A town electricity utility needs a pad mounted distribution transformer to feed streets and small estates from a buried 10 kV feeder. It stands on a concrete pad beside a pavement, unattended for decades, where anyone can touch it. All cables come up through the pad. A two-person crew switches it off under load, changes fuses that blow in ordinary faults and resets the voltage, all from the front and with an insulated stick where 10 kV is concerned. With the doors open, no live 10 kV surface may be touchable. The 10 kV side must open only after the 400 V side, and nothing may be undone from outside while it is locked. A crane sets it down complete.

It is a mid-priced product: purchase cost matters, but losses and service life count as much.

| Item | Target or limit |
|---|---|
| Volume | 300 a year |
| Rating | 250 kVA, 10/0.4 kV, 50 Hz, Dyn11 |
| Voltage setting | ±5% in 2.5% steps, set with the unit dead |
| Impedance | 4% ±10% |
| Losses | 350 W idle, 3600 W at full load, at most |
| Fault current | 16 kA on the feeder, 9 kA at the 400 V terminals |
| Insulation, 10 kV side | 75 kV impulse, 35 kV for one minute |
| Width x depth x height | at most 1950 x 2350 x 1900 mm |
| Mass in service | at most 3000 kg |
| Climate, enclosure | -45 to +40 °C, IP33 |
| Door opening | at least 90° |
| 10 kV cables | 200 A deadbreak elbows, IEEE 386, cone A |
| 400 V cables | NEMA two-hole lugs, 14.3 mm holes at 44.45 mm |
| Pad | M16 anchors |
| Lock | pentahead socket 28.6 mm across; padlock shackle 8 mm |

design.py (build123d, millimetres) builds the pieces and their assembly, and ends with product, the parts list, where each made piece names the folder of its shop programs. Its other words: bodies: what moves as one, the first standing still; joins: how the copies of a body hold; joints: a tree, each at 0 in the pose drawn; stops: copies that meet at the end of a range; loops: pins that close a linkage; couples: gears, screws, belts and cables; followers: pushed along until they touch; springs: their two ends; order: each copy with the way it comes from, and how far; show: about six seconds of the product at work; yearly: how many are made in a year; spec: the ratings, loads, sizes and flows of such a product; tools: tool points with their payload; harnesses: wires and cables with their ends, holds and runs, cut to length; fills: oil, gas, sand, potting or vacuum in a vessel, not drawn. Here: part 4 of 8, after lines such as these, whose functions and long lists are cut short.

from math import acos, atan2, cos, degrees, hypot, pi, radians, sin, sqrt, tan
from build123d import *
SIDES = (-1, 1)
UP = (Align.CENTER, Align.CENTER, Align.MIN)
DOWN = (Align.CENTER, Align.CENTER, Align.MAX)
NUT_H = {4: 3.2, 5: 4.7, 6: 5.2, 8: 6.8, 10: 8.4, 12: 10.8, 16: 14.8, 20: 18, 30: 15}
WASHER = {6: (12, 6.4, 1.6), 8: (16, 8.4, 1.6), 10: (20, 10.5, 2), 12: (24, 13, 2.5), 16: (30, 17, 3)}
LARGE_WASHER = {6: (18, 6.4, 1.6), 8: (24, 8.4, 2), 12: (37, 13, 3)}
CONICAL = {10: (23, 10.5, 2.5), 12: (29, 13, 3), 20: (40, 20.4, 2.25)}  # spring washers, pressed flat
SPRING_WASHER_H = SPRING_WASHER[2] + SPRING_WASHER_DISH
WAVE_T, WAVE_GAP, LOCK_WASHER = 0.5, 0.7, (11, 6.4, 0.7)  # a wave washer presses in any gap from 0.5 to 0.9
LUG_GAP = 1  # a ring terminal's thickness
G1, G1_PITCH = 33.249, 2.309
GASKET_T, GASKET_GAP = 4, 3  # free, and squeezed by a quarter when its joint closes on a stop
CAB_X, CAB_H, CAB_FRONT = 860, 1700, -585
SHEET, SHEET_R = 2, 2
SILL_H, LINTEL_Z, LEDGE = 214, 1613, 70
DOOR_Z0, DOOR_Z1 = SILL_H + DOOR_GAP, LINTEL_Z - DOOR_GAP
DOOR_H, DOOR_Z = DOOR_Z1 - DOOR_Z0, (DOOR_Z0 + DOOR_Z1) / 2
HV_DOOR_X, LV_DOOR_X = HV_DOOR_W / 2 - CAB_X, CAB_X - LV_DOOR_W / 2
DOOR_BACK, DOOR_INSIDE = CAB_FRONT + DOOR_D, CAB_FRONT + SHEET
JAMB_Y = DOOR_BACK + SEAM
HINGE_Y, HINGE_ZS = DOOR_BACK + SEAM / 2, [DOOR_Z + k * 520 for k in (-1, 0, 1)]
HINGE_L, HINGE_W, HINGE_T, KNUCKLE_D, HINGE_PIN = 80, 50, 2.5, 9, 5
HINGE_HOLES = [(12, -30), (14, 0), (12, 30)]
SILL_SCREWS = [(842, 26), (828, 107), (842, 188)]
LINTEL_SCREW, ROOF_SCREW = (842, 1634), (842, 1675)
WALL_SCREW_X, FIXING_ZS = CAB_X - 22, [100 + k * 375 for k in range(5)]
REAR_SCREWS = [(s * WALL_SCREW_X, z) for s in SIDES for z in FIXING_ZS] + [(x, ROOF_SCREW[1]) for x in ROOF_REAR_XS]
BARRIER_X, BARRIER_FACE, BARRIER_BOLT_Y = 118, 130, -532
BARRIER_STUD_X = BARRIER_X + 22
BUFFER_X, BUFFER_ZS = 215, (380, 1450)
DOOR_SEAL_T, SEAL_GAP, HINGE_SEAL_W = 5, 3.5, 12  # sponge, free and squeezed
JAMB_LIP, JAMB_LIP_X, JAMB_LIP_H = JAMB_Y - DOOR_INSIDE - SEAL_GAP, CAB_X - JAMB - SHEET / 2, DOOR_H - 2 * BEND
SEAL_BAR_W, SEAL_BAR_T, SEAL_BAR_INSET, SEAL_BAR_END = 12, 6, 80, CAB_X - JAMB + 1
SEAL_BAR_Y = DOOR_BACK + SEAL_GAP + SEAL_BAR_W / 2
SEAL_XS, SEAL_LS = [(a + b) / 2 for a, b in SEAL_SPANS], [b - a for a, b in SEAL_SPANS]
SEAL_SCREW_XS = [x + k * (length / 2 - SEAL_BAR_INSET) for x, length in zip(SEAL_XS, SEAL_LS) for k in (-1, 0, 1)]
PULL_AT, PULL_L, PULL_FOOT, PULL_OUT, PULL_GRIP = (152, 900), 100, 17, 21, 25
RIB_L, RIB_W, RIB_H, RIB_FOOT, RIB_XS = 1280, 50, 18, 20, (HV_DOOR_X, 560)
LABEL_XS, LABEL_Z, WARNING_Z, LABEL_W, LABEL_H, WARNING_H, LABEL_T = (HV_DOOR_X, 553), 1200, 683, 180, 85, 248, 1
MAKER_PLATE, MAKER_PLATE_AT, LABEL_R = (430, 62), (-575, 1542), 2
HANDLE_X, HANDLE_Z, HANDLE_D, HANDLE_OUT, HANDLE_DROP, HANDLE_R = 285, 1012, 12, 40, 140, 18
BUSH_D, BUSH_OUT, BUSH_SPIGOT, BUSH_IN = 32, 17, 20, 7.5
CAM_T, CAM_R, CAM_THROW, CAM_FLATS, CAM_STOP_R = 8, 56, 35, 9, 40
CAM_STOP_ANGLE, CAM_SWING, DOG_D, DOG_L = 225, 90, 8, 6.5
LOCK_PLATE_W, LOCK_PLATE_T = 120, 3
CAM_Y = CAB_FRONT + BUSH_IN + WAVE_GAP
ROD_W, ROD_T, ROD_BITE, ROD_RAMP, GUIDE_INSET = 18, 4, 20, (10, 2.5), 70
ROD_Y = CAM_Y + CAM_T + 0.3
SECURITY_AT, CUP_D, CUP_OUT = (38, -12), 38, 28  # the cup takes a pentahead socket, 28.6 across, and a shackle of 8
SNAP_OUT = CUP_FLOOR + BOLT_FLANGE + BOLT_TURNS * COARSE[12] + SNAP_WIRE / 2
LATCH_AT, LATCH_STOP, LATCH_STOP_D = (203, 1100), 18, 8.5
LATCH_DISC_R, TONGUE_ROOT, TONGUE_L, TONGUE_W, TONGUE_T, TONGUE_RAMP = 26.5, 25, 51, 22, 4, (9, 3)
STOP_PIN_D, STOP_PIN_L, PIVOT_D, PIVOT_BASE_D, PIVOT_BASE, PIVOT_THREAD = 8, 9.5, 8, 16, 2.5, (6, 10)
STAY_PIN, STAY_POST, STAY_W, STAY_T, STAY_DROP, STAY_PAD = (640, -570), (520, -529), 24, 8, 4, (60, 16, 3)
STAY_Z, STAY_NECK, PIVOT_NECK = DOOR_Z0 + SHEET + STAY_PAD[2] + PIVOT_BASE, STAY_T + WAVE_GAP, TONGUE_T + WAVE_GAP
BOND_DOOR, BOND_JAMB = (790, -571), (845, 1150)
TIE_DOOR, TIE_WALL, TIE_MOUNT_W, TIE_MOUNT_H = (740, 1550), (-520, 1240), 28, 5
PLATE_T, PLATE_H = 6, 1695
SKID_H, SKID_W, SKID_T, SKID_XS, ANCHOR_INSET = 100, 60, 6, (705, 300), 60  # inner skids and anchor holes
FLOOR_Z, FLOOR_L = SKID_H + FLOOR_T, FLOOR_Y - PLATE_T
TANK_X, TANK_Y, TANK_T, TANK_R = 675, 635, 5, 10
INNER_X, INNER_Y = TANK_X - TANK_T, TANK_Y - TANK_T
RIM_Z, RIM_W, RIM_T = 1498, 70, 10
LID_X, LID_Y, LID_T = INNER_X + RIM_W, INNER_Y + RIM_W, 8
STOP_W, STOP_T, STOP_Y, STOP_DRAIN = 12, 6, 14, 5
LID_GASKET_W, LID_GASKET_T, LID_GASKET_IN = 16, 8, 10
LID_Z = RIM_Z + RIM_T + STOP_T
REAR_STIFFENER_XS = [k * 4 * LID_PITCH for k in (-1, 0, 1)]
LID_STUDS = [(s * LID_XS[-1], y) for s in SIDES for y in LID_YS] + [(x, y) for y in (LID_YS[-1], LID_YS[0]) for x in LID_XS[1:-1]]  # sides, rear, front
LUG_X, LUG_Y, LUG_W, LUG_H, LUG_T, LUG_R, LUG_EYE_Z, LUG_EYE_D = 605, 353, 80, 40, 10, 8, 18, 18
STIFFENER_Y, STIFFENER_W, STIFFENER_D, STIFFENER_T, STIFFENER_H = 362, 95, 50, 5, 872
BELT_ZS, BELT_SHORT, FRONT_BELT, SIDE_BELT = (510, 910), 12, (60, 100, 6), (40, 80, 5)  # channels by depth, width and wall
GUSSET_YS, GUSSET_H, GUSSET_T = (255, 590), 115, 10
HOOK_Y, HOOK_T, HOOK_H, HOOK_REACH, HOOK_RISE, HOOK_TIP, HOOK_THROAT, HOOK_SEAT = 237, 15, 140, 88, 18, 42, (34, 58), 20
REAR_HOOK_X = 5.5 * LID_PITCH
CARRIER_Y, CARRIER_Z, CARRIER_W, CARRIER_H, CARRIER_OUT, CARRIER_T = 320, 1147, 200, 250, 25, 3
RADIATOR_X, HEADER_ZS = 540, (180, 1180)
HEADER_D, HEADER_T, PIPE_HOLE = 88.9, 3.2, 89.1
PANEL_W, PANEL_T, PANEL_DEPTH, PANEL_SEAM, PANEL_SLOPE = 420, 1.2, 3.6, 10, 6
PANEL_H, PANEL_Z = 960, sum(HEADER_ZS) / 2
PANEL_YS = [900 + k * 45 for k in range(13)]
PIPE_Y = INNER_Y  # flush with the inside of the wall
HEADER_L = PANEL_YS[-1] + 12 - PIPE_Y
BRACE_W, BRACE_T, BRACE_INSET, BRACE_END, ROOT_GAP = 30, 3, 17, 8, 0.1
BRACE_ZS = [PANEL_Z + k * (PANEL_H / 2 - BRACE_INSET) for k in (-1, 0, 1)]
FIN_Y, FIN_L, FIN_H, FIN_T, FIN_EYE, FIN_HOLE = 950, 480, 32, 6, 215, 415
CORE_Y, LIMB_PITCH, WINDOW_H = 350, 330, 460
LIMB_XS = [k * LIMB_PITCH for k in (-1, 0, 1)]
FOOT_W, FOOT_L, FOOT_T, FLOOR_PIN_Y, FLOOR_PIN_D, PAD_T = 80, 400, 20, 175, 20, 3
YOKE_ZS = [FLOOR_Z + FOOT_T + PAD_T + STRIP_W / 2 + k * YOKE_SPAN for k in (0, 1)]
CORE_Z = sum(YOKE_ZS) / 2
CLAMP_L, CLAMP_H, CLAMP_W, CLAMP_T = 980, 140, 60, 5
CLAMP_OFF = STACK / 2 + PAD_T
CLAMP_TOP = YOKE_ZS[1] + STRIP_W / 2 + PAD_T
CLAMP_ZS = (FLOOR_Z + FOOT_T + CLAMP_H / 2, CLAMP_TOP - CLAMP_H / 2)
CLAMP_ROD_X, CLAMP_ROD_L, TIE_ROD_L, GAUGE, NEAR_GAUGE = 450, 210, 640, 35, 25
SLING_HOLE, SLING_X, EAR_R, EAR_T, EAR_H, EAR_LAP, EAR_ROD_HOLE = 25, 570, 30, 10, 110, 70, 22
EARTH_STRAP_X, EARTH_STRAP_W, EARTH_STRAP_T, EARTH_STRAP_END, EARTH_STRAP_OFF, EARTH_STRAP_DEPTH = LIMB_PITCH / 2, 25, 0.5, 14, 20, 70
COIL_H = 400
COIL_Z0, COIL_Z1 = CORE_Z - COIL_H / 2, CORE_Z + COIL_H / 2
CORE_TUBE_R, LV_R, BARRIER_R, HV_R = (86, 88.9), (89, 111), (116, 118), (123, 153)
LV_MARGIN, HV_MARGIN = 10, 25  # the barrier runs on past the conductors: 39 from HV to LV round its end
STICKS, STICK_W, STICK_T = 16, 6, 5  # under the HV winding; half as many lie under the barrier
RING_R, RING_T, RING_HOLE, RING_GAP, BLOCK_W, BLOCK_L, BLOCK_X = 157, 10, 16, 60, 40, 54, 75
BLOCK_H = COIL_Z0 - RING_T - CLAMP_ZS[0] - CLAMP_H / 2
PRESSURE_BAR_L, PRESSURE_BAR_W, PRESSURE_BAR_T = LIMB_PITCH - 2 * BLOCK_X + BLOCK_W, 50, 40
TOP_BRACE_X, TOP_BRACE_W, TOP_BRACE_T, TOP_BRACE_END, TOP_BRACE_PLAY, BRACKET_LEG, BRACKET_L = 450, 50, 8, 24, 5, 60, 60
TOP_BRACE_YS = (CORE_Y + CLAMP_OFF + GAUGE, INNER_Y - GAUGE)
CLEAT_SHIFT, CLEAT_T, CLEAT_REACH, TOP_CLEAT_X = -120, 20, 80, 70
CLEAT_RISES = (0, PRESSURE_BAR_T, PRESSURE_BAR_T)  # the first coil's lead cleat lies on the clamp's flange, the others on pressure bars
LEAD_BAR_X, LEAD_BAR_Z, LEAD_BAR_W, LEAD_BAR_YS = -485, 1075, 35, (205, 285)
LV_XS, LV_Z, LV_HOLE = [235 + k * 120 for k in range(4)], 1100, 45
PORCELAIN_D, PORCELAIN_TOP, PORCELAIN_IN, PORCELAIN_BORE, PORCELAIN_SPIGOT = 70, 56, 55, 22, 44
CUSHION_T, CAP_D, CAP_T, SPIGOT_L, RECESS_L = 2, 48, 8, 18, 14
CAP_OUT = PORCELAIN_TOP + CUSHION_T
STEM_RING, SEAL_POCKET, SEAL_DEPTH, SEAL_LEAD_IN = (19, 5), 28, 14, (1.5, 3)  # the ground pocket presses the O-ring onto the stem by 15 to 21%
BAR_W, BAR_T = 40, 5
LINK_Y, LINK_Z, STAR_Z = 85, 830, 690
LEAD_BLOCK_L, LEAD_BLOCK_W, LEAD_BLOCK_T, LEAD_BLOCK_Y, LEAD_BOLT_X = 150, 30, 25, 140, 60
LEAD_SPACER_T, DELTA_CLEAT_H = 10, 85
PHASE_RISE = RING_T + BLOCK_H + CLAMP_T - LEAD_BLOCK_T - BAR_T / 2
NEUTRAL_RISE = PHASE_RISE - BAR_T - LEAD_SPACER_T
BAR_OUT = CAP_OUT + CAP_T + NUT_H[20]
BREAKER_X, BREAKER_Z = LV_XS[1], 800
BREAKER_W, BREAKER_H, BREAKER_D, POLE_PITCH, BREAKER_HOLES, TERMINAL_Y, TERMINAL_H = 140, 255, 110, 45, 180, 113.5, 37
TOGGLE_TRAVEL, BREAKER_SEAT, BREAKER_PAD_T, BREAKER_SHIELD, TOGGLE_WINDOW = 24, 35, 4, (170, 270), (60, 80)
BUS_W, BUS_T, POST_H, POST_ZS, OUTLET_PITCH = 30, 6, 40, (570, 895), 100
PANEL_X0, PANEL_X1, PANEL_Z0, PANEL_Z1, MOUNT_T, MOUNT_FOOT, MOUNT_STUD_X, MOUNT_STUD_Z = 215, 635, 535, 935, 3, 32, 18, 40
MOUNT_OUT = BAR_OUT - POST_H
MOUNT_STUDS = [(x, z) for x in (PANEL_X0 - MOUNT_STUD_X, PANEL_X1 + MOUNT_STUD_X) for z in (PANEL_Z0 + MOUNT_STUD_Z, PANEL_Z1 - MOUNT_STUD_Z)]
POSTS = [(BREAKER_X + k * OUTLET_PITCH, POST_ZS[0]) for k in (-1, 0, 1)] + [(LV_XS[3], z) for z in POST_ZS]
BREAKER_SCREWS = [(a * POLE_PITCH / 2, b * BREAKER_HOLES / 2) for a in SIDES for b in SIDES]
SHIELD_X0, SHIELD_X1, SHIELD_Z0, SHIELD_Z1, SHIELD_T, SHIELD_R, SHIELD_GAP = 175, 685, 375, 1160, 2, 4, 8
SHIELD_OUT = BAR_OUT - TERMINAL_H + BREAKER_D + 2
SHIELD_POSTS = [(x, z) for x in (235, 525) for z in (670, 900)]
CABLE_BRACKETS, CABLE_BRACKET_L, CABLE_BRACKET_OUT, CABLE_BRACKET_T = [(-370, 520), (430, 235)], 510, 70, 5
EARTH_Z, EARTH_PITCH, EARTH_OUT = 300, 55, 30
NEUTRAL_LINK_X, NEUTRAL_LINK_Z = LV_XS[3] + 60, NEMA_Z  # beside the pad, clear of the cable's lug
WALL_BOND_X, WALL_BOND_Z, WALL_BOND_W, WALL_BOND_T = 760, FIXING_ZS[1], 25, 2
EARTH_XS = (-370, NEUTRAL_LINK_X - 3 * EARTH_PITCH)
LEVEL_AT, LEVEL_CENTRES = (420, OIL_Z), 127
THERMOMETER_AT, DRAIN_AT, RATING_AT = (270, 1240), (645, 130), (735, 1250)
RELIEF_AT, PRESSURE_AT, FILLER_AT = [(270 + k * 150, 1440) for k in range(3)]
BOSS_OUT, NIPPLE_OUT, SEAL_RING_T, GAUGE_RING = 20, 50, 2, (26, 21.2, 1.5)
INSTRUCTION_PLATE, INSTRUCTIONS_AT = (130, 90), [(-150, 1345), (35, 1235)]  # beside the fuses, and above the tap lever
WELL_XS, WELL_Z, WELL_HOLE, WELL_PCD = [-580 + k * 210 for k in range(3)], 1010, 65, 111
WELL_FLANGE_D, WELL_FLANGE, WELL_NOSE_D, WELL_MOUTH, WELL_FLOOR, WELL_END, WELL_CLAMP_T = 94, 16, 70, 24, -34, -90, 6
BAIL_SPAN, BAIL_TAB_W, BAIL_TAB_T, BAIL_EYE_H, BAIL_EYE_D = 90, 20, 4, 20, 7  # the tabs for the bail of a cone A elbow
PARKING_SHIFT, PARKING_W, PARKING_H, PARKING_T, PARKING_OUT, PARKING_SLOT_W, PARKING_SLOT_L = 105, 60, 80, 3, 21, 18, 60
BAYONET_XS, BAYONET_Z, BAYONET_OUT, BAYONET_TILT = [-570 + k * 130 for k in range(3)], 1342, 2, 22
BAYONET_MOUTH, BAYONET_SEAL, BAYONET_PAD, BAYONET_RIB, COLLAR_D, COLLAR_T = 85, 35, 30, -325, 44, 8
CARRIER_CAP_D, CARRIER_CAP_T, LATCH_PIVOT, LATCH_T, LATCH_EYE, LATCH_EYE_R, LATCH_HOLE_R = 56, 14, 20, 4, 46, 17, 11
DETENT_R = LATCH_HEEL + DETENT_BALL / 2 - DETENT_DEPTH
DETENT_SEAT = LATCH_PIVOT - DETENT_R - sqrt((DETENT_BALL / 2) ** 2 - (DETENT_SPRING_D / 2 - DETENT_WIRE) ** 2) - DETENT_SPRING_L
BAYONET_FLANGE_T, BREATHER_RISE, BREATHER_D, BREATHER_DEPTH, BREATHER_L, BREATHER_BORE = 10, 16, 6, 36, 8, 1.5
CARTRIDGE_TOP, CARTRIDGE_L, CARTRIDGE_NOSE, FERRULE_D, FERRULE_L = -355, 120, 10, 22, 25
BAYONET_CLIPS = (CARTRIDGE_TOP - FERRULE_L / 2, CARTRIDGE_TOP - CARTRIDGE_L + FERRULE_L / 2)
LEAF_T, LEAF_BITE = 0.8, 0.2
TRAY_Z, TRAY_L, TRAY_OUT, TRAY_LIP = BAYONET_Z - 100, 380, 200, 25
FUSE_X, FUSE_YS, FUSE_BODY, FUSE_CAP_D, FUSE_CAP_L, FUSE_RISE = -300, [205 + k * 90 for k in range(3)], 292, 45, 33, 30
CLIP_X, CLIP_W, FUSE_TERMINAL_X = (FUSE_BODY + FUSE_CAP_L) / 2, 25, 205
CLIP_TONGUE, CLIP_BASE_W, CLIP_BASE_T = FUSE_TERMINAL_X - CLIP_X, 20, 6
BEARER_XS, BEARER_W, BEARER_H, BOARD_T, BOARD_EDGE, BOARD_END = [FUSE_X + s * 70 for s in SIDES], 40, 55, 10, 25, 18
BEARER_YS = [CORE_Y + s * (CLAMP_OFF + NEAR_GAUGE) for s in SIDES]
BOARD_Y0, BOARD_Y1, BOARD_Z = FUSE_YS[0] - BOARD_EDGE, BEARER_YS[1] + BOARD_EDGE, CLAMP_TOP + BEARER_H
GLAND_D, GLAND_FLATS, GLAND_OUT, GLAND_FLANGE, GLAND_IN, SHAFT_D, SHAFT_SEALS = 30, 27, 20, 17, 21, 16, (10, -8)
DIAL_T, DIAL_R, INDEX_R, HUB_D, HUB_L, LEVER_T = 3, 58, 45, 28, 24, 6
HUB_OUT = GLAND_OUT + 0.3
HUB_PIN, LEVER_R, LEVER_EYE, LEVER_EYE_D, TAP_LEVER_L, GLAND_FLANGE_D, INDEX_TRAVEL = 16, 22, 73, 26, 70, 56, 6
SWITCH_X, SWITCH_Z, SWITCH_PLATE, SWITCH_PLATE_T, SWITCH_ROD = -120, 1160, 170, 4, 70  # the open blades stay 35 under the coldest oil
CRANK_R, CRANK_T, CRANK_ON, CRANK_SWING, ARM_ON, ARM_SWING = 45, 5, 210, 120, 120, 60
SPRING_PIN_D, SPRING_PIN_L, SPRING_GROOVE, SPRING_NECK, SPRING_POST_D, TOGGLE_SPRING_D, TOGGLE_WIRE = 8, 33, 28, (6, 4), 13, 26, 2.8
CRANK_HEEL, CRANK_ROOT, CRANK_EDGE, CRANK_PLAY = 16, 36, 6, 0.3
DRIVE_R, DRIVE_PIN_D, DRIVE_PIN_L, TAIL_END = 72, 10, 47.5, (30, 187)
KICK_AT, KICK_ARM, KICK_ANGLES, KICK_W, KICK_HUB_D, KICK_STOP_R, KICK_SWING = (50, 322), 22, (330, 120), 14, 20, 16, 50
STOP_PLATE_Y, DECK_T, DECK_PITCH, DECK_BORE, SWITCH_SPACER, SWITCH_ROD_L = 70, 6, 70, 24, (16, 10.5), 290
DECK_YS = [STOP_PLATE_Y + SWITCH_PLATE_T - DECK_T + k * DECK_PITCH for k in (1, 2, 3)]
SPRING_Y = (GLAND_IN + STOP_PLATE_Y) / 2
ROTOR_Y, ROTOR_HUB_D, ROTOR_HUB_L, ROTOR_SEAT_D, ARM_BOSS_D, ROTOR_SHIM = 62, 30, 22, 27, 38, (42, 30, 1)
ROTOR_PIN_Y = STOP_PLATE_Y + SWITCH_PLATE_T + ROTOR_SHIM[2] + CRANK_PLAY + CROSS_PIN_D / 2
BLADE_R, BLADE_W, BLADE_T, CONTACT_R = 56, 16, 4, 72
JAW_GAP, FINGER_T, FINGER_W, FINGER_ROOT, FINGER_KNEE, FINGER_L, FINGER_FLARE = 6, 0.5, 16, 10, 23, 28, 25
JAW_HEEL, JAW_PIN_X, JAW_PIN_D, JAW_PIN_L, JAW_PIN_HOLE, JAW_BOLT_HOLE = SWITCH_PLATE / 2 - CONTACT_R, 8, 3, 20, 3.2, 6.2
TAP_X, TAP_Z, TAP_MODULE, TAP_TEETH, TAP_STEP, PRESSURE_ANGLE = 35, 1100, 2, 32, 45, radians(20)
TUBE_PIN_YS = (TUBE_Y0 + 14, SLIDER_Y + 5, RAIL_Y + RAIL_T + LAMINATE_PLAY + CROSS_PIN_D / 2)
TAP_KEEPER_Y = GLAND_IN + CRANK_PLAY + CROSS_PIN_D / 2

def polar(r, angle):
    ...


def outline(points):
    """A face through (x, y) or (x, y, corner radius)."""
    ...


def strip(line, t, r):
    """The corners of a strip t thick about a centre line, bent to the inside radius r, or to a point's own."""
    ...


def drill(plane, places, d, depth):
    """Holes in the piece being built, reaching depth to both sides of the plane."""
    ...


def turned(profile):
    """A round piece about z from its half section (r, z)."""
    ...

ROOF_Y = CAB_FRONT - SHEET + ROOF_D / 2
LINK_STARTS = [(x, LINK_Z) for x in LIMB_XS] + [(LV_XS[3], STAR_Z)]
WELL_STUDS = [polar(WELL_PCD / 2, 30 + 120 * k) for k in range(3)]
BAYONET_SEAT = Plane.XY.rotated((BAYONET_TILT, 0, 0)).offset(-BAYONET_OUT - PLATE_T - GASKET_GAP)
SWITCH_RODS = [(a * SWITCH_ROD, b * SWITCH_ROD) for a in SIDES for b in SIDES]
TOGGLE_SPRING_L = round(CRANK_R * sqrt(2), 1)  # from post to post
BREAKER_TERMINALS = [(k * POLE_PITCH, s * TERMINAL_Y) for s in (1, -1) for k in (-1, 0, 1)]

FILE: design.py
DRAIN_L, DRAIN_THREAD, DRAIN_BORE, DRAIN_BALL = 74, 16, 25, 35


def make_drain_valve_body():
    with BuildPart() as body:
        Cylinder(DRAIN_BALL / 2 + 2.4, DRAIN_L - 2 * DRAIN_THREAD, rotation=(0, 90, 0))
        for s in SIDES:
            with BuildSketch(Plane.YZ.offset(s * DRAIN_L / 2)):
                RegularPolygon(20, 6, major_radius=False)
            extrude(amount=-s * (DRAIN_THREAD + 1))
        Cylinder(8.5, 37.5, align=UP)
        drill(Plane.YZ, [(0, 0)], DRAIN_BORE, DRAIN_L)
        for s in SIDES:
            drill(Plane.YZ.offset(s * DRAIN_L / 2), [(0, 0)], G1, DRAIN_THREAD)
        Sphere(DRAIN_BALL / 2 + 0.15, mode=Mode.SUBTRACT)
        Cylinder(5.1, 40, align=UP, mode=Mode.SUBTRACT)
    return body.part


def make_drain_valve_lever():
    with BuildPart() as lever:
        Sphere(DRAIN_BALL / 2)
        Cylinder(5, 46, align=UP)
        drill(Plane.YZ, [(0, 0)], DRAIN_BORE, DRAIN_L)
        with BuildSketch(Plane.XZ):
            add(outline(strip([(-10, 39.5), (13, 39.5), (30, 54), (115, 54)], 3.4, 2)))
        extrude(amount=9.5, both=True)
    return lever.part


def make_plunger_body():
    with BuildPart() as body:
        Cylinder(6, 20, align=DOWN)
        with BuildSketch():
            RegularPolygon(7, 6, major_radius=False)
        extrude(amount=7)
        drill(Plane.XY, [(0, 0)], 6.06, 20)
    return body.part


def make_plunger_pin():
    return turned([(0, -26), (2.5, -26), (3, -25.5), (3, 7.3), (7.8, 7.3), (7.8, 15, 6), (12.5, 22, 3), (11, 31, 5), (0, 31)])


# ---------------------------------------------------------------- where the copies stand

def front(x, z, out=0, turn=0):
    """z toward the doors, y up."""
    return Pos(x, -out, z) * Rot(90, 0, 0) * Rot(0, 0, turn)


def rear(x, z, y, turn=0):
    """z toward the radiators, y down."""
    return Pos(x, y, z) * Rot(-90, 0, 0) * Rot(0, 0, turn)


def down(x, y, z):
    return Pos(x, y, z) * Rot(180, 0, 0)


def sideways(x, y=0, z=0):
    """x toward the radiators, y up."""
    return Pos(x, y, z) * Plane.YZ.location


def along(places, distance):
    return [place * Pos(0, 0, distance) for place in places]


def behind(places, grip):
    """Nuts on the far side of what these bolts clamp."""
    return [place * Pos(0, 0, -grip) * Rot(180, 0, 0) for place in places]


def terminal_nuts(washers, t):
    """Two M6 nuts on each washer of height t, with a ring terminal between them."""
    return along(washers, t) + along(washers, t + NUT_H[6] + LUG_GAP)


def on_side(s, y, z):
    """On a side wall of the tank, x pointing away from it."""
    return Pos(s * TANK_X, y, z) * Rot(0, 0, 90 - 90 * s)


def on_back(x, z):
    return Pos(x, TANK_Y, z) * Rot(0, 0, 90)


def upright(t):
    return Pos(0, t / 2, 0) * Rot(90, 0, 0)


ACROSS = Rot(0, 90, 0)
SQUEEZE = (GASKET_T - GASKET_GAP) / 2
PORTS = [(s * RADIATOR_X, z) for s in SIDES for z in HEADER_ZS]
HINGES = [Plane((s * CAB_X, HINGE_Y, z), (0, -1, 0), (s, 0, 0)).location for s in SIDES for z in HINGE_ZS]
BAYONETS = [Pos(x, -BAYONET_OUT, BAYONET_Z) * Rot(90 - BAYONET_TILT, 0, 0) for x in BAYONET_XS]
BUSHINGS = [front(x, LV_Z) for x in LV_XS]
WELLS = [front(x, WELL_Z) for x in WELL_XS]
GLANDS = [front(SWITCH_X, SWITCH_Z), front(TAP_X, TAP_Z)]
COILS = [Pos(x, CORE_Y, COIL_Z0) for x in LIMB_XS]
BREAKER = front(BREAKER_X, BREAKER_Z, BAR_OUT - TERMINAL_H)
HANDLE = front(HANDLE_X, HANDLE_Z, -CAB_FRONT)
DRAIN = Pos(DRAIN_AT[0], DRAIN_THREAD - NIPPLE_OUT - DRAIN_L / 2, DRAIN_AT[1]) * Rot(0, 0, -90)
JAWS = [front(SWITCH_X + s * CONTACT_R, SWITCH_Z, -y, 90 - 90 * s) for y in DECK_YS for s in SIDES]
CRANK_POST, ARM_POST = (Vector(SWITCH_X + x, SPRING_Y, SWITCH_Z + z) for x, z in (polar(CRANK_R, CRANK_ON), polar(CRANK_R, ARM_ON)))
SPRING_WAY = (ARM_POST - CRANK_POST).normalized()
CLAMP_YS = [CORE_Y + s * CLAMP_OFF for s in SIDES]

GAUGE_YS = [CORE_Y + s * (CLAMP_OFF + GAUGE) for s in SIDES]
TIE_RODS = [(s * LIMB_PITCH / 2, y) for s in SIDES for y in GAUGE_YS]
LEDGE_ZS = (CLAMP_ZS[0] + CLAMP_H / 2 - CLAMP_T, CLAMP_ZS[1] - CLAMP_H / 2 + CLAMP_T)

AT = {}

# Tank
AT["Tank floor"] = [Pos(0, PLATE_T, SKID_H)]
AT["Skid"] = [Pos(s * x, PLATE_T + FLOOR_L / 2, SKID_H / 2) * Rot(0, 0, 90 - 90 * s) for x in SKID_XS for s in SIDES]
AT["Front plate"] = [front(0, 0, -PLATE_T)]
AT["Tank shell"] = [Pos(0, 0, FLOOR_Z)]
AT["Side rim"] = [Pos(-INNER_X, 0, RIM_Z + RIM_T) * Rot(0, 180, 0), Pos(INNER_X, 0, RIM_Z)]
AT["Rear rim"] = [Pos(0, INNER_Y, RIM_Z)]
AT["Front rim"] = [Pos(0, PLATE_T, RIM_Z)]
AT["Long gasket stop"] = [Pos(0, y, RIM_Z + RIM_T) for y in (STOP_Y + STOP_W / 2, LID_Y - STOP_W / 2)]
AT["Short gasket stop"] = [Pos(s * (LID_X - STOP_W / 2), STOP_Y, RIM_Z + RIM_T) for s in SIDES]
AT["Stiffener"] = [on_side(s, STIFFENER_Y, FLOOR_Z) for s in SIDES]
AT["Rear stiffener"] = [on_back(x, FLOOR_Z) for x in REAR_STIFFENER_XS]
AT["Stiffener cap"] = [top * Rot(0, 45, 0) for top in along(AT["Stiffener"], STIFFENER_H)]
AT["Front belt"] = [sideways(0, PLATE_T, z) for z in BELT_ZS]
AT["Side belt"] = [rear(s * INNER_X, BELT_ZS[1], PLATE_T + FRONT_BELT[0], 90 + 90 * s) for s in SIDES]
AT["Gusset"] = [on_side(s, y, FLOOR_Z) * upright(GUSSET_T) for s in SIDES for y in GUSSET_YS]
AT["Lifting hook"] = [place * upright(HOOK_T) for place in [on_side(s, HOOK_Y, RIM_Z) for s in SIDES] + [on_back(s * REAR_HOOK_X, RIM_Z) for s in SIDES]]
AT["Plate carrier"] = [on_side(s, CARRIER_Y, CARRIER_Z) for s in SIDES]
AT["Floor pin"] = [Pos(a * LIMB_PITCH, CORE_Y + b * FLOOR_PIN_Y, FLOOR_Z) for a in SIDES for b in SIDES]
AT["Wall bracket"] = [down(s * TOP_BRACE_X, INNER_Y, CLAMP_TOP) for s in SIDES] + [Pos(LEAD_BAR_X, PLATE_T, LEAD_BAR_Z) * Rot(0, 180, 0)]
AT["Gauge boss"] = [front(*at) for at in (THERMOMETER_AT, RELIEF_AT, PRESSURE_AT)]
AT["Filler boss"] = [front(*FILLER_AT)]
AT["Drain nipple"] = [front(*DRAIN_AT)]
AT["Earth boss"] = [front(x + 2 * s * EARTH_PITCH, EARTH_Z) for x in EARTH_XS for s in SIDES]
AT["Earth boss"] += [front(s * WALL_BOND_X, WALL_BOND_Z, 0, 90 - 90 * s) for s in SIDES]
AT["Parking stand"] = [front(x + PARKING_SHIFT, WELL_Z) for x in WELL_XS]
AT["Drip tray"] = [front(BAYONET_XS[1], TRAY_Z)]
AT["Tray end"] = [sideways(BAYONET_XS[1] + (s * (TRAY_L + SHEET) - SHEET) / 2, 0, TRAY_Z) for s in SIDES]
AT["Cable bracket"] = [front(*at) for at in CABLE_BRACKETS]
AT["Cabinet stud"] = [front(BARRIER_STUD_X, z) for z in FIXING_ZS] + [front(*at) for at in MOUNT_STUDS]
AT["Well stud"] = [well * Pos(*at) for well in WELLS for at in WELL_STUDS]
AT["Lid stud"] = [Pos(x, y, RIM_Z + RIM_T) for x, y in LID_STUDS]
AT["Lid gasket"] = [Pos(0, 0, LID_Z - (STOP_T + LID_GASKET_T) / 2)]
AT["Lid"] = [Pos(0, 0, LID_Z)]
AT["Lid lug"] = [Pos(s * LUG_X, LUG_Y, LID_Z + LID_T) * upright(LUG_T) for s in SIDES]
AT["Lid washer"] = [Pos(x, y, LID_Z + LID_T) for x, y in LID_STUDS]
AT["Lid nut"] = along(AT["Lid washer"], WASHER[10][2])

# Radiators
AT["Header"] = [rear(x, z, PIPE_Y, 180 if z < PANEL_Z else 0) for x, z in PORTS]
AT["Header cap"] = along(AT["Header"], HEADER_L)
AT["Panel half"] = [place for s in SIDES for y in PANEL_YS for place in (front(s * RADIATOR_X, PANEL_Z, -y), rear(s * RADIATOR_X, PANEL_Z, y))]
AT["Radiator brace"] = [sideways(s * RADIATOR_X + a * (PANEL_W / 2 + ROOT_GAP + BRACE_T / 2) - BRACE_T / 2, PANEL_YS[0], z)
                        for s in SIDES for a in SIDES for z in BRACE_ZS]
AT["Lifting fin"] = [sideways(s * RADIATOR_X - FIN_T / 2, FIN_Y, HEADER_ZS[1] + HEADER_D / 2) for s in SIDES]

# Cabinet
AT["Left side wall"], AT["Right side wall"] = [sideways(-CAB_X)], [sideways(CAB_X)]
AT["Barrier"] = [sideways(BARRIER_X)]
AT["Sill"], AT["Lintel"] = [Pos(0, CAB_FRONT, 0)], [Pos(0, CAB_FRONT, LINTEL_Z)]
AT["Roof"] = [down(0, ROOF_Y, CAB_H)]
AT["Rear screw"] = [rear(x, z, PLATE_T) for x, z in REAR_SCREWS[:-4]] + [rear(x, z, PLATE_T + SHEET) for x, z in REAR_SCREWS[-4:]]
AT["Rear nut"] = [front(x, z, SHEET + WALL_BOND_T * (z == WALL_BOND_Z)) for x, z in REAR_SCREWS[:-4]] + [front(x, z) for x, z in REAR_SCREWS[-4:]]
AT["Front screw"] = [front(s * x, z, -CAB_FRONT) for x, z in [*SILL_SCREWS, LINTEL_SCREW] for s in SIDES]
AT["Front screw"] += [front(s * ROOF_SCREW[0], ROOF_SCREW[1], SHEET - CAB_FRONT) for s in SIDES]
AT["Front nut"] = [rear(s * x, z, DOOR_INSIDE + SHEET) for x, z in [*SILL_SCREWS, LINTEL_SCREW, ROOF_SCREW] for s in SIDES]
AT["Stud nut"] = along(AT["Cabinet stud"][:-4], SHEET) + along(AT["Cabinet stud"][-4:], MOUNT_T)
AT["Barrier bolt"] = [Pos(BARRIER_STUD_X, BARRIER_BOLT_Y, SILL_H + SHEET), down(BARRIER_STUD_X, BARRIER_BOLT_Y, LINTEL_Z - SHEET)]
AT["Barrier nut"] = behind(AT["Barrier bolt"], 2 * SHEET)
AT["Long door step"], AT["Short door step"] = ([Pos(x, SEAL_BAR_Y, SILL_H), down(x, SEAL_BAR_Y, LINTEL_Z)] for x in SEAL_XS)
AT["Step screw"] = [down(x, SEAL_BAR_Y, SILL_H - SHEET) for x in SEAL_SCREW_XS] + [Pos(x, SEAL_BAR_Y, LINTEL_Z + SHEET) for x in SEAL_SCREW_XS]
AT["Door seal"], AT["Short door seal"] = ([front(x, z, -DOOR_BACK - SEAL_GAP) for z in (SILL_H + SEAL_BAR_T / 2, LINTEL_Z - SEAL_BAR_T / 2)] for x in SEAL_XS)
AT["Door buffer"] = [front(BUFFER_X, z, -HINGE_Y) for z in BUFFER_ZS]

# Doors
AT["HV door"], AT["LV door"] = [rear(HV_DOOR_X, DOOR_Z, CAB_FRONT)], [rear(LV_DOOR_X, DOOR_Z, CAB_FRONT)]
AT["Door rib"] = [rear(x, DOOR_Z, DOOR_INSIDE) for x in RIB_XS]
AT["Jamb seal"] = [rear(s * JAMB_LIP_X, DOOR_Z, DOOR_INSIDE, 90) for s in SIDES]
AT["Door pull"] = [front(*PULL_AT, -DOOR_BACK)]
AT["Compartment plate"] = [front(x, LABEL_Z, -CAB_FRONT) for x in LABEL_XS]
AT["Warning plate"] = [front(x, WARNING_Z, -CAB_FRONT) for x in LABEL_XS]
AT["Maker plate"] = [front(*MAKER_PLATE_AT, -CAB_FRONT)]
AT["Hinge fixed leaf"] = AT["Hinge moving leaf"] = HINGES
AT["Hinge screw"] = [hinge * Pos(s * x, y, HINGE_T) for s in (1, -1) for hinge in HINGES for x, y in HINGE_HOLES]
AT["Hinge nut"] = behind(AT["Hinge screw"], HINGE_T + SHEET)
AT["Handle bush"] = AT["Door handle"] = [HANDLE]
AT["Handle collar"] = along([HANDLE], BUSH_OUT)
AT["Handle wave washer"] = behind([HANDLE], BUSH_IN)
AT["Latch cam"] = [front(HANDLE_X, HANDLE_Z, -CAM_Y - CAM_T)]
AT["Handle nut"] = [rear(HANDLE_X, HANDLE_Z, CAM_Y + CAM_T)]
AT["Cam pin"] = [rear(HANDLE_X, HANDLE_Z + s * CAM_THROW, CAM_Y + CAM_T) for s in SIDES]
AT["Lower latch rod"], AT["Upper latch rod"] = ([front(HANDLE_X, HANDLE_Z + s * CAM_THROW, -ROD_Y - ROD_T, 90 - 90 * s)] for s in SIDES)
AT["Rod guide"] = [rear(HANDLE_X, z, DOOR_INSIDE) for z in (DOOR_Z0 + GUIDE_INSET, DOOR_Z1 - GUIDE_INSET)]
AT["Lock cup"] = AT["Security bolt"] = [HANDLE * Pos(*SECURITY_AT)]
AT["Snap ring"] = along(AT["Lock cup"], SNAP_OUT)
AT["Lock plate"] = along([HANDLE], -SHEET - LOCK_PLATE_T)
AT["Stop pin"] = behind([HANDLE * Pos(*polar(CAM_STOP_R, CAM_STOP_ANGLE))], SHEET)
AT["Latch stop"] = [front(LATCH_AT[0] + LATCH_STOP, LATCH_AT[1], -HINGE_Y)]
AT["Latch stop nut"] = behind(AT["Latch stop"], SHEET)
AT["Pivot pin"] = [front(*LATCH_AT, -HINGE_Y)]
AT["Stay pad"] = [Pos(s * STAY_PIN[0], STAY_PIN[1], DOOR_Z0 + SHEET) for s in SIDES]
AT["Stay pin"] = along(AT["Stay pad"], STAY_PAD[2])
AT["Stay post"] = [Pos(s * STAY_POST[0], STAY_POST[1], SILL_H) for s in SIDES]
AT["Stay post washer"] = behind(AT["Stay post"], SHEET)
AT["Stay post nut"] = along(AT["Stay post washer"], LARGE_WASHER[8][2])
AT["Door stay"] = [Pos(s * STAY_PIN[0], STAY_PIN[1], STAY_Z) * Rot(0, 0, degrees(atan2(STAY_POST[1] - STAY_PIN[1], s * (STAY_POST[0] - STAY_PIN[0])))) for s in SIDES]
AT["HV latch"] = along(AT["Pivot pin"], PIVOT_BASE)
AT["Pivot wave washer"] = along(AT["HV latch"], TONGUE_T)
AT["Pivot washer"] = along(AT["Stay pin"], PIVOT_BASE + STAY_NECK) + along(AT["HV latch"], PIVOT_NECK)
AT["Pivot washer"] += along(AT["Stay post"], STAY_Z - SILL_H + STAY_NECK)
AT["Pivot nut"] = along(AT["Pivot washer"], LARGE_WASHER[6][2])
AT["Bond stud"] = [down(s * BOND_DOOR[0], BOND_DOOR[1], DOOR_Z1) for s in SIDES] + [rear(s * BOND_JAMB[0], BOND_JAMB[1], JAMB_Y) for s in SIDES]
AT["Bond lock washer"] = along(AT["Bond stud"], SHEET + NUT_H[6] + LUG_GAP)
AT["Bond nut"] = along(AT["Bond stud"], SHEET) + along(AT["Bond lock washer"], LOCK_WASHER[2])
AT["Tie mount"] = [rear(s * TIE_DOOR[0], TIE_DOOR[1], DOOR_INSIDE) for s in SIDES]
AT["Tie mount"] += [sideways(s * (CAB_X - SHEET), *TIE_WALL) * Rot(0, 90 + 90 * s, 0) for s in SIDES]

# Core and coils
AT["Core foot"] = [Pos(s * LIMB_PITCH, CORE_Y, FLOOR_Z) for s in SIDES]
AT["Foot pad"] = along(AT["Core foot"], FOOT_T)
AT["Foot bolt"] = [Pos(s * LIMB_PITCH, y, FLOOR_Z + FOOT_T + CLAMP_T) for s in SIDES for y in GAUGE_YS]
AT["Yoke"], AT["Upper yoke"] = ([front(0, z, -CORE_Y, turn)] for z, turn in zip(YOKE_ZS, (0, 180)))
AT["Outer limb"] = [front(s * LIMB_PITCH, CORE_Z, -CORE_Y, 90 * s) for s in SIDES]
AT["Centre limb"] = [front(0, CORE_Z, -CORE_Y, 90)]
AT["Clamp pad"] = [rear(0, z, y) for z in YOKE_ZS for y in (CLAMP_YS[0], CLAMP_YS[1] - PAD_T)]
AT["Lower clamp"] = [down(0, CLAMP_YS[0], CLAMP_ZS[0]), Pos(0, CLAMP_YS[1], CLAMP_ZS[0]) * Rot(0, 180, 0)]
AT["Upper front clamp"] = [Pos(0, CLAMP_YS[0], CLAMP_ZS[1]) * Rot(0, 0, 180)]
AT["Upper rear clamp"] = [Pos(0, CLAMP_YS[1], CLAMP_ZS[1])]
AT["Lifting ear"] = [Pos(0, CORE_Y + s * (CLAMP_OFF - EAR_T / 2), CLAMP_ZS[1]) * Rot(0, 0, turn) * upright(EAR_T) for s in SIDES for turn in (0, 180)]
AT["Clamp rod"] = [rear(s * CLAMP_ROD_X, z, CORE_Y + CLAMP_ROD_L / 2) for z in CLAMP_ZS for s in SIDES]
AT["Clamp nut"] = [Pos(s * CLAMP_ROD_X, CORE_Y + a * (CLAMP_OFF + CLAMP_T), z) * Rot(-90 * a, 0, 0) for z in CLAMP_ZS for a in SIDES for s in SIDES]
AT["Tie rod"] = [Pos(x, y, CORE_Z + TIE_ROD_L / 2) for x, y in TIE_RODS]
LOWER_SEATS, UPPER_SEATS = [down(x, y, LEDGE_ZS[0]) for x, y in TIE_RODS], [Pos(x, y, LEDGE_ZS[1]) for x, y in TIE_RODS]
AT["Pressure bar"], AT["Tapped pressure bar"] = LOWER_SEATS + UPPER_SEATS[1::2], UPPER_SEATS[::2]
AT["Tie washer"] = along(UPPER_SEATS, PRESSURE_BAR_T)
AT["Tie nut"] = along(LOWER_SEATS, PRESSURE_BAR_T) + along(AT["Tie washer"], CONICAL[12][2])
AT["Core tube"] = AT["Barrier tube"] = AT["Lower edge strip"] = COILS
AT["LV winding"], AT["LV edge strip"] = along(COILS, LV_MARGIN), COILS + along(COILS, COIL_H - LV_MARGIN)
AT["HV winding"], AT["Upper edge strip"] = along(COILS, HV_MARGIN), along(COILS, COIL_H - HV_MARGIN)
STICK_PLACES = [(LV_R[1], k) for k in range(1, STICKS, 2)] + [(BARRIER_R[1], k) for k in range(STICKS)]
AT["Duct stick"] = [coil * Rot(0, 0, k * 360 / STICKS) * Pos(r, 0) for coil in COILS for r, k in STICK_PLACES]
AT["Lower end ring"], AT["Upper end ring"] = along(COILS, -RING_T), along(COILS, COIL_H)
AT["End block"] = [Pos(x + a * BLOCK_X, CORE_Y + b * (CLAMP_OFF + BLOCK_L / 2), z)
                   for z in (COIL_Z0 - RING_T - BLOCK_H, COIL_Z1 + RING_T) for x in LIMB_XS for a in SIDES for b in SIDES]
AT["Phase barrier"] = [sideways((s * LIMB_PITCH - PAD_T) / 2, CORE_Y, CORE_Z) for s in SIDES]
AT["Lead cleat"] = [Pos(x + CLEAT_SHIFT, GAUGE_YS[0], LEDGE_ZS[1] + rise) * Rot(0, 0, 180) for x, rise in zip(LIMB_XS, CLEAT_RISES)]
AT["Lead cleat"] += [Pos(TOP_CLEAT_X, BEARER_YS[0], CLAMP_TOP) * Rot(0, 0, 180)]
AT["Tap cleat"] = [Pos(x, GAUGE_YS[1], LEDGE_ZS[1]) for x in LIMB_XS]
AT["LV cleat"] = [Pos(x, GAUGE_YS[0], LEDGE_ZS[1]) * Rot(0, 0, 180) for x in LIMB_XS]
AT["Cleat washer"] = along(AT["Lead cleat"] + AT["Tap cleat"] + AT["LV cleat"], CLEAT_T)
AT["Cleat bolt"] = along(AT["Cleat washer"], WASHER[10][2])
AT["Cleat nut"] = behind(AT["Cleat washer"][:1] + AT["Cleat washer"][3:], CLEAT_T + CLAMP_T)
AT["Lead block"], AT["Lead spacer"] = ([Pos(x, LEAD_BLOCK_Y, COIL_Z1 + rise + BAR_T / 2) for x in LIMB_XS] for rise in (PHASE_RISE, NEUTRAL_RISE))
AT["Delta cleat"] = [front(x, COIL_Z1 + NEUTRAL_RISE - BAR_T / 2, -LEAD_BLOCK_Y - LEAD_BLOCK_W / 2) for x in LIMB_XS]
BLOCK_BOLTS = [Pos(x + s * LEAD_BOLT_X, LEAD_BLOCK_Y, LEDGE_ZS[1] + CLEAT_T) for x in LIMB_XS for s in SIDES]
AT["Block washer"] = BLOCK_BOLTS + behind(BLOCK_BOLTS, CLEAT_T + 2 * (LEAD_BLOCK_T + BAR_T) + LEAD_SPACER_T)
AT["Block bolt"] = along(BLOCK_BOLTS, WASHER[10][2])
AT["Block nut"] = along(AT["Block washer"][len(BLOCK_BOLTS):], WASHER[10][2])
AT["Lead bar"] = [Pos(LEAD_BAR_X, PLATE_T, LEAD_BAR_Z)]
AT["Lead bar washer"] = [bar * Pos(0, GAUGE, CLEAT_T) for bar in AT["Lead bar"]]
AT["Lead bar bolt"] = along(AT["Lead bar washer"], WASHER[12][2])
AT["Lead bar nut"] = behind(AT["Lead bar washer"], CLEAT_T + CLAMP_T)
AT["Core earth strap"] = [Pos(EARTH_STRAP_X, BEARER_YS[0], CLAMP_TOP)]
AT["Top brace"] = [Pos(s * TOP_BRACE_X, TOP_BRACE_YS[0], CLAMP_TOP) for s in SIDES]
AT["Brace washer"] = [Pos(s * TOP_BRACE_X, y, CLAMP_TOP + TOP_BRACE_T) for s in SIDES for y in TOP_BRACE_YS]
AT["Brace bolt"] = along(AT["Brace washer"], CONICAL[12][2])
AT["Brace nut"] = behind(AT["Brace washer"], TOP_BRACE_T + CLAMP_T)

# LV circuit
AT["Phase lead"] = AT["Neutral lead"] = along(COILS, COIL_H)
AT["Star bar"] = [front(LV_XS[3], STAR_Z, -LINK_Y)]
for phase, (x0, z0), x1 in zip("abcn", LINK_STARTS, LV_XS):
    AT[f"Link bar {phase}"] = [front(x0, z0, -LINK_Y - BAR_T, degrees(atan2(LV_Z - z0, x1 - x0)))]
AT["Slot washer"] = [rear(x, z, LINK_Y + BAR_T) for x, z in LINK_STARTS]
AT["Link washer"] = along(AT["Slot washer"], LARGE_WASHER[12][2])
AT["Link washer"] += [front(NEUTRAL_LINK_X, NEUTRAL_LINK_Z, BAR_OUT + BUS_T), front(NEUTRAL_LINK_X, EARTH_Z, EARTH_OUT + 2 * BAR_T)]
AT["Link bolt"] = [front(x, z, BAR_T - LINK_Y) for x, z in LINK_STARTS] + along(AT["Link washer"][4:], CONICAL[12][2])
AT["Link nut"] = along(AT["Link washer"][:4], CONICAL[12][2]) + [rear(NEUTRAL_LINK_X, NEUTRAL_LINK_Z, BAR_T - BAR_OUT), rear(NEUTRAL_LINK_X, EARTH_Z, -EARTH_OUT)]
AT["Outer insulator"] = AT["Bushing stem"] = AT["Bushing stop ring"] = BUSHINGS
AT["Bushing gasket"] = along(BUSHINGS, -SQUEEZE)
AT["Bushing cushion"] = behind(BUSHINGS, PLATE_T)
AT["Inner insulator"] = behind(BUSHINGS, PLATE_T + CUSHION_T)
AT["Stem seal"] = along(BUSHINGS, PORCELAIN_TOP - SEAL_DEPTH + STEM_RING[1] / 2)
AT["Cap cushion"], AT["Bushing cap"] = along(BUSHINGS, PORCELAIN_TOP), along(BUSHINGS, CAP_OUT)
AT["Stem washer"] = behind(BUSHINGS, LINK_Y + BAR_T) + along(BUSHINGS, BAR_OUT + BUS_T)
AT["Stem nut"] = along(BUSHINGS, CAP_OUT + CAP_T) + along(AT["Stem washer"], CONICAL[20][2])
AT["Breaker mount"] = [front(BREAKER_X, BREAKER_Z)]
AT["Breaker shield"] = along(AT["Breaker mount"], MOUNT_OUT)
AT["Breaker case"] = [BREAKER]
AT["Breaker pad"] = [BREAKER * Pos(x, y, TERMINAL_H - BREAKER_PAD_T) for x, y in BREAKER_TERMINALS]
AT["Breaker toggle"] = [BREAKER * Pos(0, TOGGLE_TRAVEL / 2, BREAKER_D - 12)]
AT["Breaker screw"] = [BREAKER * Pos(x, y, BREAKER_SEAT) for x, y in BREAKER_SCREWS]
AT["Breaker nut"] = [rear(BREAKER_X + x, BREAKER_Z + y, MOUNT_T - MOUNT_OUT) for x, y in BREAKER_SCREWS]
TERMINALS = along(AT["Breaker pad"], BREAKER_PAD_T)
FLIPPED = Pos(0, 0, BUS_T) * Rot(0, 180, 0)
AT["Outer feed bar"], AT["Centre feed bar"] = [TERMINALS[0] * FLIPPED, TERMINALS[2]], [TERMINALS[1]]
AT["Outer outlet bar"], AT["Centre outlet bar"] = [TERMINALS[3] * FLIPPED, TERMINALS[5]], [TERMINALS[4]]
AT["Terminal washer"] = along(TERMINALS, BUS_T)
AT["Terminal bolt"] = along(AT["Terminal washer"], CONICAL[10][2])
AT["Busbar post"] = [front(x, z, MOUNT_OUT) for x, z in POSTS]
AT["Post screw"] = behind(AT["Busbar post"], MOUNT_T) + along(AT["Busbar post"], POST_H + BUS_T)
AT["Shield post"] = [front(x, z, MOUNT_OUT) for x, z in SHIELD_POSTS]
AT["Touch shield"] = [front(0, 0, SHIELD_OUT)]
AT["Shield washer"] = along(AT["Shield post"], SHIELD_OUT - MOUNT_OUT + SHIELD_T)
AT["Shield screw"] = behind(AT["Shield post"], MOUNT_T) + along(AT["Shield washer"], WASHER[8][2])
AT["Neutral bar"] = along(BUSHINGS[3:], BAR_OUT)
AT["Neutral earth link"] = [front(NEUTRAL_LINK_X, EARTH_Z, EARTH_OUT + BAR_T)]
AT["Earth bar"] = [front(x, EARTH_Z, EARTH_OUT) for x in EARTH_XS]
AT["Wall bond"] = along(AT["Earth boss"][4:6], EARTH_OUT)
AT["Earth bolt"] = along(AT["Earth boss"][:4], EARTH_OUT + BAR_T) + along(AT["Wall bond"], WALL_BOND_T)

# Gauges and valves
AT["Level gauge"] = [front(*LEVEL_AT)]
AT["Level gauge nut"] = [rear(LEVEL_AT[0], LEVEL_AT[1] + s * LEVEL_CENTRES / 2, PLATE_T) for s in SIDES]
AT["Gauge ring"] = along(AT["Gauge boss"], BOSS_OUT)
AT["Thermometer"], AT["Relief valve"], AT["Pressure gauge"] = ([place] for place in along(AT["Gauge ring"], GAUGE_RING[2]))
AT["Drain valve body"], AT["Drain valve lever"] = [DRAIN], [DRAIN * Rot(0, 0, 90)]
AT["Plug ring"] = [front(*FILLER_AT, BOSS_OUT), front(*DRAIN_AT, NIPPLE_OUT - DRAIN_THREAD + DRAIN_L)]
AT["Screw plug"] = along(AT["Plug ring"], SEAL_RING_T)
AT["Rating plate"] = [front(*RATING_AT)]
AT["Instruction plate"] = [front(*at) for at in INSTRUCTIONS_AT]

# HV wells and fuses
AT["Bushing well"] = AT["Well conductor"] = AT["Well insert"] = WELLS
AT["Well gasket"] = along(WELLS, -SQUEEZE) + [rear(x, BAYONET_Z, PLATE_T - SQUEEZE) for x in BAYONET_XS]
AT["Well clamp"] = along(WELLS, WELL_FLANGE)
AT["Bail tab"] = [clamp * Rot(0, 0, turn) * sideways(BAIL_SPAN / 2, 0, WELL_CLAMP_T) for clamp in AT["Well clamp"] for turn in (0, 180)]
AT["Well nut"] = along(AT["Well stud"], WELL_FLANGE + WELL_CLAMP_T)
AT["Well lead nut"] = behind(WELLS, 4 - WELL_END + LUG_GAP)
AT["Bayonet housing"] = AT["Fuse carrier"] = AT["Carrier plug"] = BAYONETS
AT["Bayonet sleeve"] = [front(x, BAYONET_Z, -PLATE_T - GASKET_GAP) for x in BAYONET_XS]
AT["Bayonet stop ring"] = [housing * BAYONET_SEAT.location for housing in AT["Bayonet housing"]]
AT["Bayonet locknut"] = [front(x, BAYONET_Z) for x in BAYONET_XS]
AT["Bayonet breather"] = [rear(x, BAYONET_Z + BREATHER_RISE, PLATE_T + GASKET_GAP + BAYONET_FLANGE_T) for x in BAYONET_XS]
AT["Bayonet clip"] = AT["Bayonet insert"] = [place * Pos(0, -BAYONET_PAD, z) * Rot(-90, 0, 0) for place in BAYONETS for z in BAYONET_CLIPS]
AT["Bayonet screw"] = behind(AT["Bayonet clip"], LEAF_T)

AT["Fuse cartridge"] = along(BAYONETS, CARTRIDGE_TOP)
AT["Carrier O-ring"] = along(BAYONETS, BAYONET_SEAL)
AT["Carrier cap"] = [place * Rot(0, 0, 180) for place in along(BAYONETS, BAYONET_MOUTH)]  # the latches hang down
AT["Detent spring"] = [cap * rear(0, CARRIER_CAP_T / 2, DETENT_SEAT) for cap in AT["Carrier cap"]]
AT["Detent ball"] = [cap * Pos(0, LATCH_PIVOT - DETENT_R, CARRIER_CAP_T / 2) for cap in AT["Carrier cap"]]
AT["Carrier pin"] = [cap * sideways(0, LATCH_PIVOT, CARRIER_CAP_T / 2) for cap in AT["Carrier cap"]]
AT["Bayonet latch"] = along(AT["Carrier pin"], -LATCH_T / 2)
AT["Fuse bearer"] = [Pos(x, CORE_Y, CLAMP_TOP) for x in BEARER_XS]
AT["Fuse board"] = [Pos(FUSE_X, CORE_Y, BOARD_Z)]
AT["Bearer washer"] = [Pos(x, y, BOARD_Z + BOARD_T) for x in BEARER_XS for y in BEARER_YS]
AT["Bearer bolt"] = along(AT["Bearer washer"], WASHER[10][2])
AT["Bearer nut"] = behind(AT["Bearer washer"], BOARD_T + BEARER_H + CLAMP_T)
AT["Clip base"] = [Pos(FUSE_X + s * CLIP_X, y, BOARD_Z + BOARD_T) * Rot(0, 0, 90 - 90 * s) for y in FUSE_YS for s in SIDES]
AT["Fuse clip"] = along(AT["Clip base"], CLIP_BASE_T)
TONGUES = [clip * Pos(CLIP_TONGUE, 0, LEAF_T) for clip in AT["Fuse clip"]]
AT["Fuse screw"], AT["Lug screw"] = along(AT["Fuse clip"], LEAF_T), along(TONGUES, LUG_GAP)
AT["Fuse washer"] = behind(AT["Clip base"], BOARD_T)
AT["Fuse spring washer"] = along(AT["Fuse washer"], LARGE_WASHER[6][2])
AT["Fuse nut"] = along(AT["Fuse spring washer"], SPRING_WASHER_H)
AT["Backup fuse"] = [Pos(FUSE_X, y, BOARD_Z + BOARD_T + CLIP_BASE_T + FUSE_RISE) * ACROSS for y in FUSE_YS]

# Glands, switch and tap changer
AT["Shaft gland"] = GLANDS
AT["Gland gasket"] = behind(GLANDS, PLATE_T - SQUEEZE)
AT["Gland nut"] = along(GLANDS, DIAL_T)
AT["Shaft O-ring"] = [gland * Pos(0, 0, z) for gland in GLANDS for z in SHAFT_SEALS]
AT["Handle hub"] = along(GLANDS, HUB_OUT)
AT["Hub pin"] = [hub * Pos(0, 0, HUB_PIN) * ACROSS for hub in AT["Handle hub"]] + [Pos(TAP_X, y, TAP_Z) * ACROSS for y in (TUBE_PIN_YS[0], TAP_KEEPER_Y)]
AT["Switch shaft"] = AT["Switch dial"] = GLANDS[:1]
AT["Tap shaft"] = AT["Tap dial"] = GLANDS[1:]
AT["Switch lever"], AT["Tap lever"] = AT["Handle hub"][:1], AT["Handle hub"][1:]
AT["Switch base"] = [front(SWITCH_X, SWITCH_Z, -GLAND_IN)]
AT["Switch crank"] = [front(SWITCH_X, SWITCH_Z, -GLAND_IN - CRANK_PLAY - CRANK_T, CRANK_ON)]
AT["Drive pin"] = behind([AT["Switch crank"][0] * Pos(DRIVE_R, 0)], -CRANK_T)
AT["Rotor arm"] = [front(SWITCH_X, SWITCH_Z, CRANK_PLAY - STOP_PLATE_Y, ARM_ON)]
AT["Spring post"] = [rear(CRANK_POST.X, CRANK_POST.Z, SPRING_Y - SPRING_GROOVE), front(ARM_POST.X, ARM_POST.Z, -SPRING_Y - SPRING_GROOVE)]
AT["Toggle spring"] = [Plane((CRANK_POST + ARM_POST - SPRING_WAY * TOGGLE_SPRING_L) / 2, (0, 1, 0), SPRING_WAY).location]
AT["Switch stop plate"] = [front(SWITCH_X, SWITCH_Z, -STOP_PLATE_Y - SWITCH_PLATE_T)]
AT["Kick pivot"] = [AT["Switch stop plate"][0] * Pos(*polar(*KICK_AT), SWITCH_PLATE_T)]
AT["Kick pivot nut"] = behind(AT["Kick pivot"], SWITCH_PLATE_T)
AT["Kick block"] = along(AT["Kick pivot"], CRANK_PLAY)
AT["Stop pin"] += behind([AT["Kick block"][0] * Pos(*polar(KICK_STOP_R, KICK_ANGLES[0]))], -CRANK_T)
AT["Switch deck"], AT["Switch end deck"] = ([front(SWITCH_X, SWITCH_Z, -y - DECK_T) for y in ys] for ys in (DECK_YS[:2], DECK_YS[2:]))
AT["Mechanism spacer"] = [rear(SWITCH_X + x, SWITCH_Z + z, GLAND_IN) for x, z in SWITCH_RODS]
AT["Deck spacer"] = [front(SWITCH_X + x, SWITCH_Z + z, -y) for y in DECK_YS for x, z in SWITCH_RODS]
AT["Switch rod"] = [rear(SWITCH_X + x, SWITCH_Z + z, DECK_YS[-1] + DECK_T + 13.5) for x, z in SWITCH_RODS]
AT["Switch nut"] = behind(AT["Mechanism spacer"], SWITCH_PLATE_T) + behind(AT["Deck spacer"][-4:], DECK_T)
AT["Switch rotor"] = AT["Rotor hub"] = [rear(SWITCH_X, SWITCH_Z, ROTOR_Y)]
AT["Rotor shim"] = behind(AT["Switch stop plate"], 0)
AT["Rotor pin"] = [Pos(SWITCH_X, ROTOR_PIN_Y, SWITCH_Z) * ACROSS]
AT["Switch blade"] = [front(SWITCH_X, SWITCH_Z, 1.5 * JAW_GAP + FINGER_T - y) for y in DECK_YS]
AT["Jaw base"], AT["Contact spacer"] = JAWS, along(JAWS, JAW_GAP + FINGER_T)
AT["Jaw pin"] = [jaw * Pos(JAW_PIN_X, 0, JAW_PIN_L / 2 - DECK_T + 0.5) for jaw in JAWS]
AT["Contact bolt"] = along(JAWS, 2 * (JAW_GAP + FINGER_T))
AT["Contact finger"] = [place for pair in zip(along(JAWS, JAW_GAP), behind(AT["Contact bolt"], 0)) for place in pair]
AT["Contact washer"] = behind(JAWS, DECK_T)
AT["Contact spring washer"] = along(AT["Contact washer"], LARGE_WASHER[6][2])
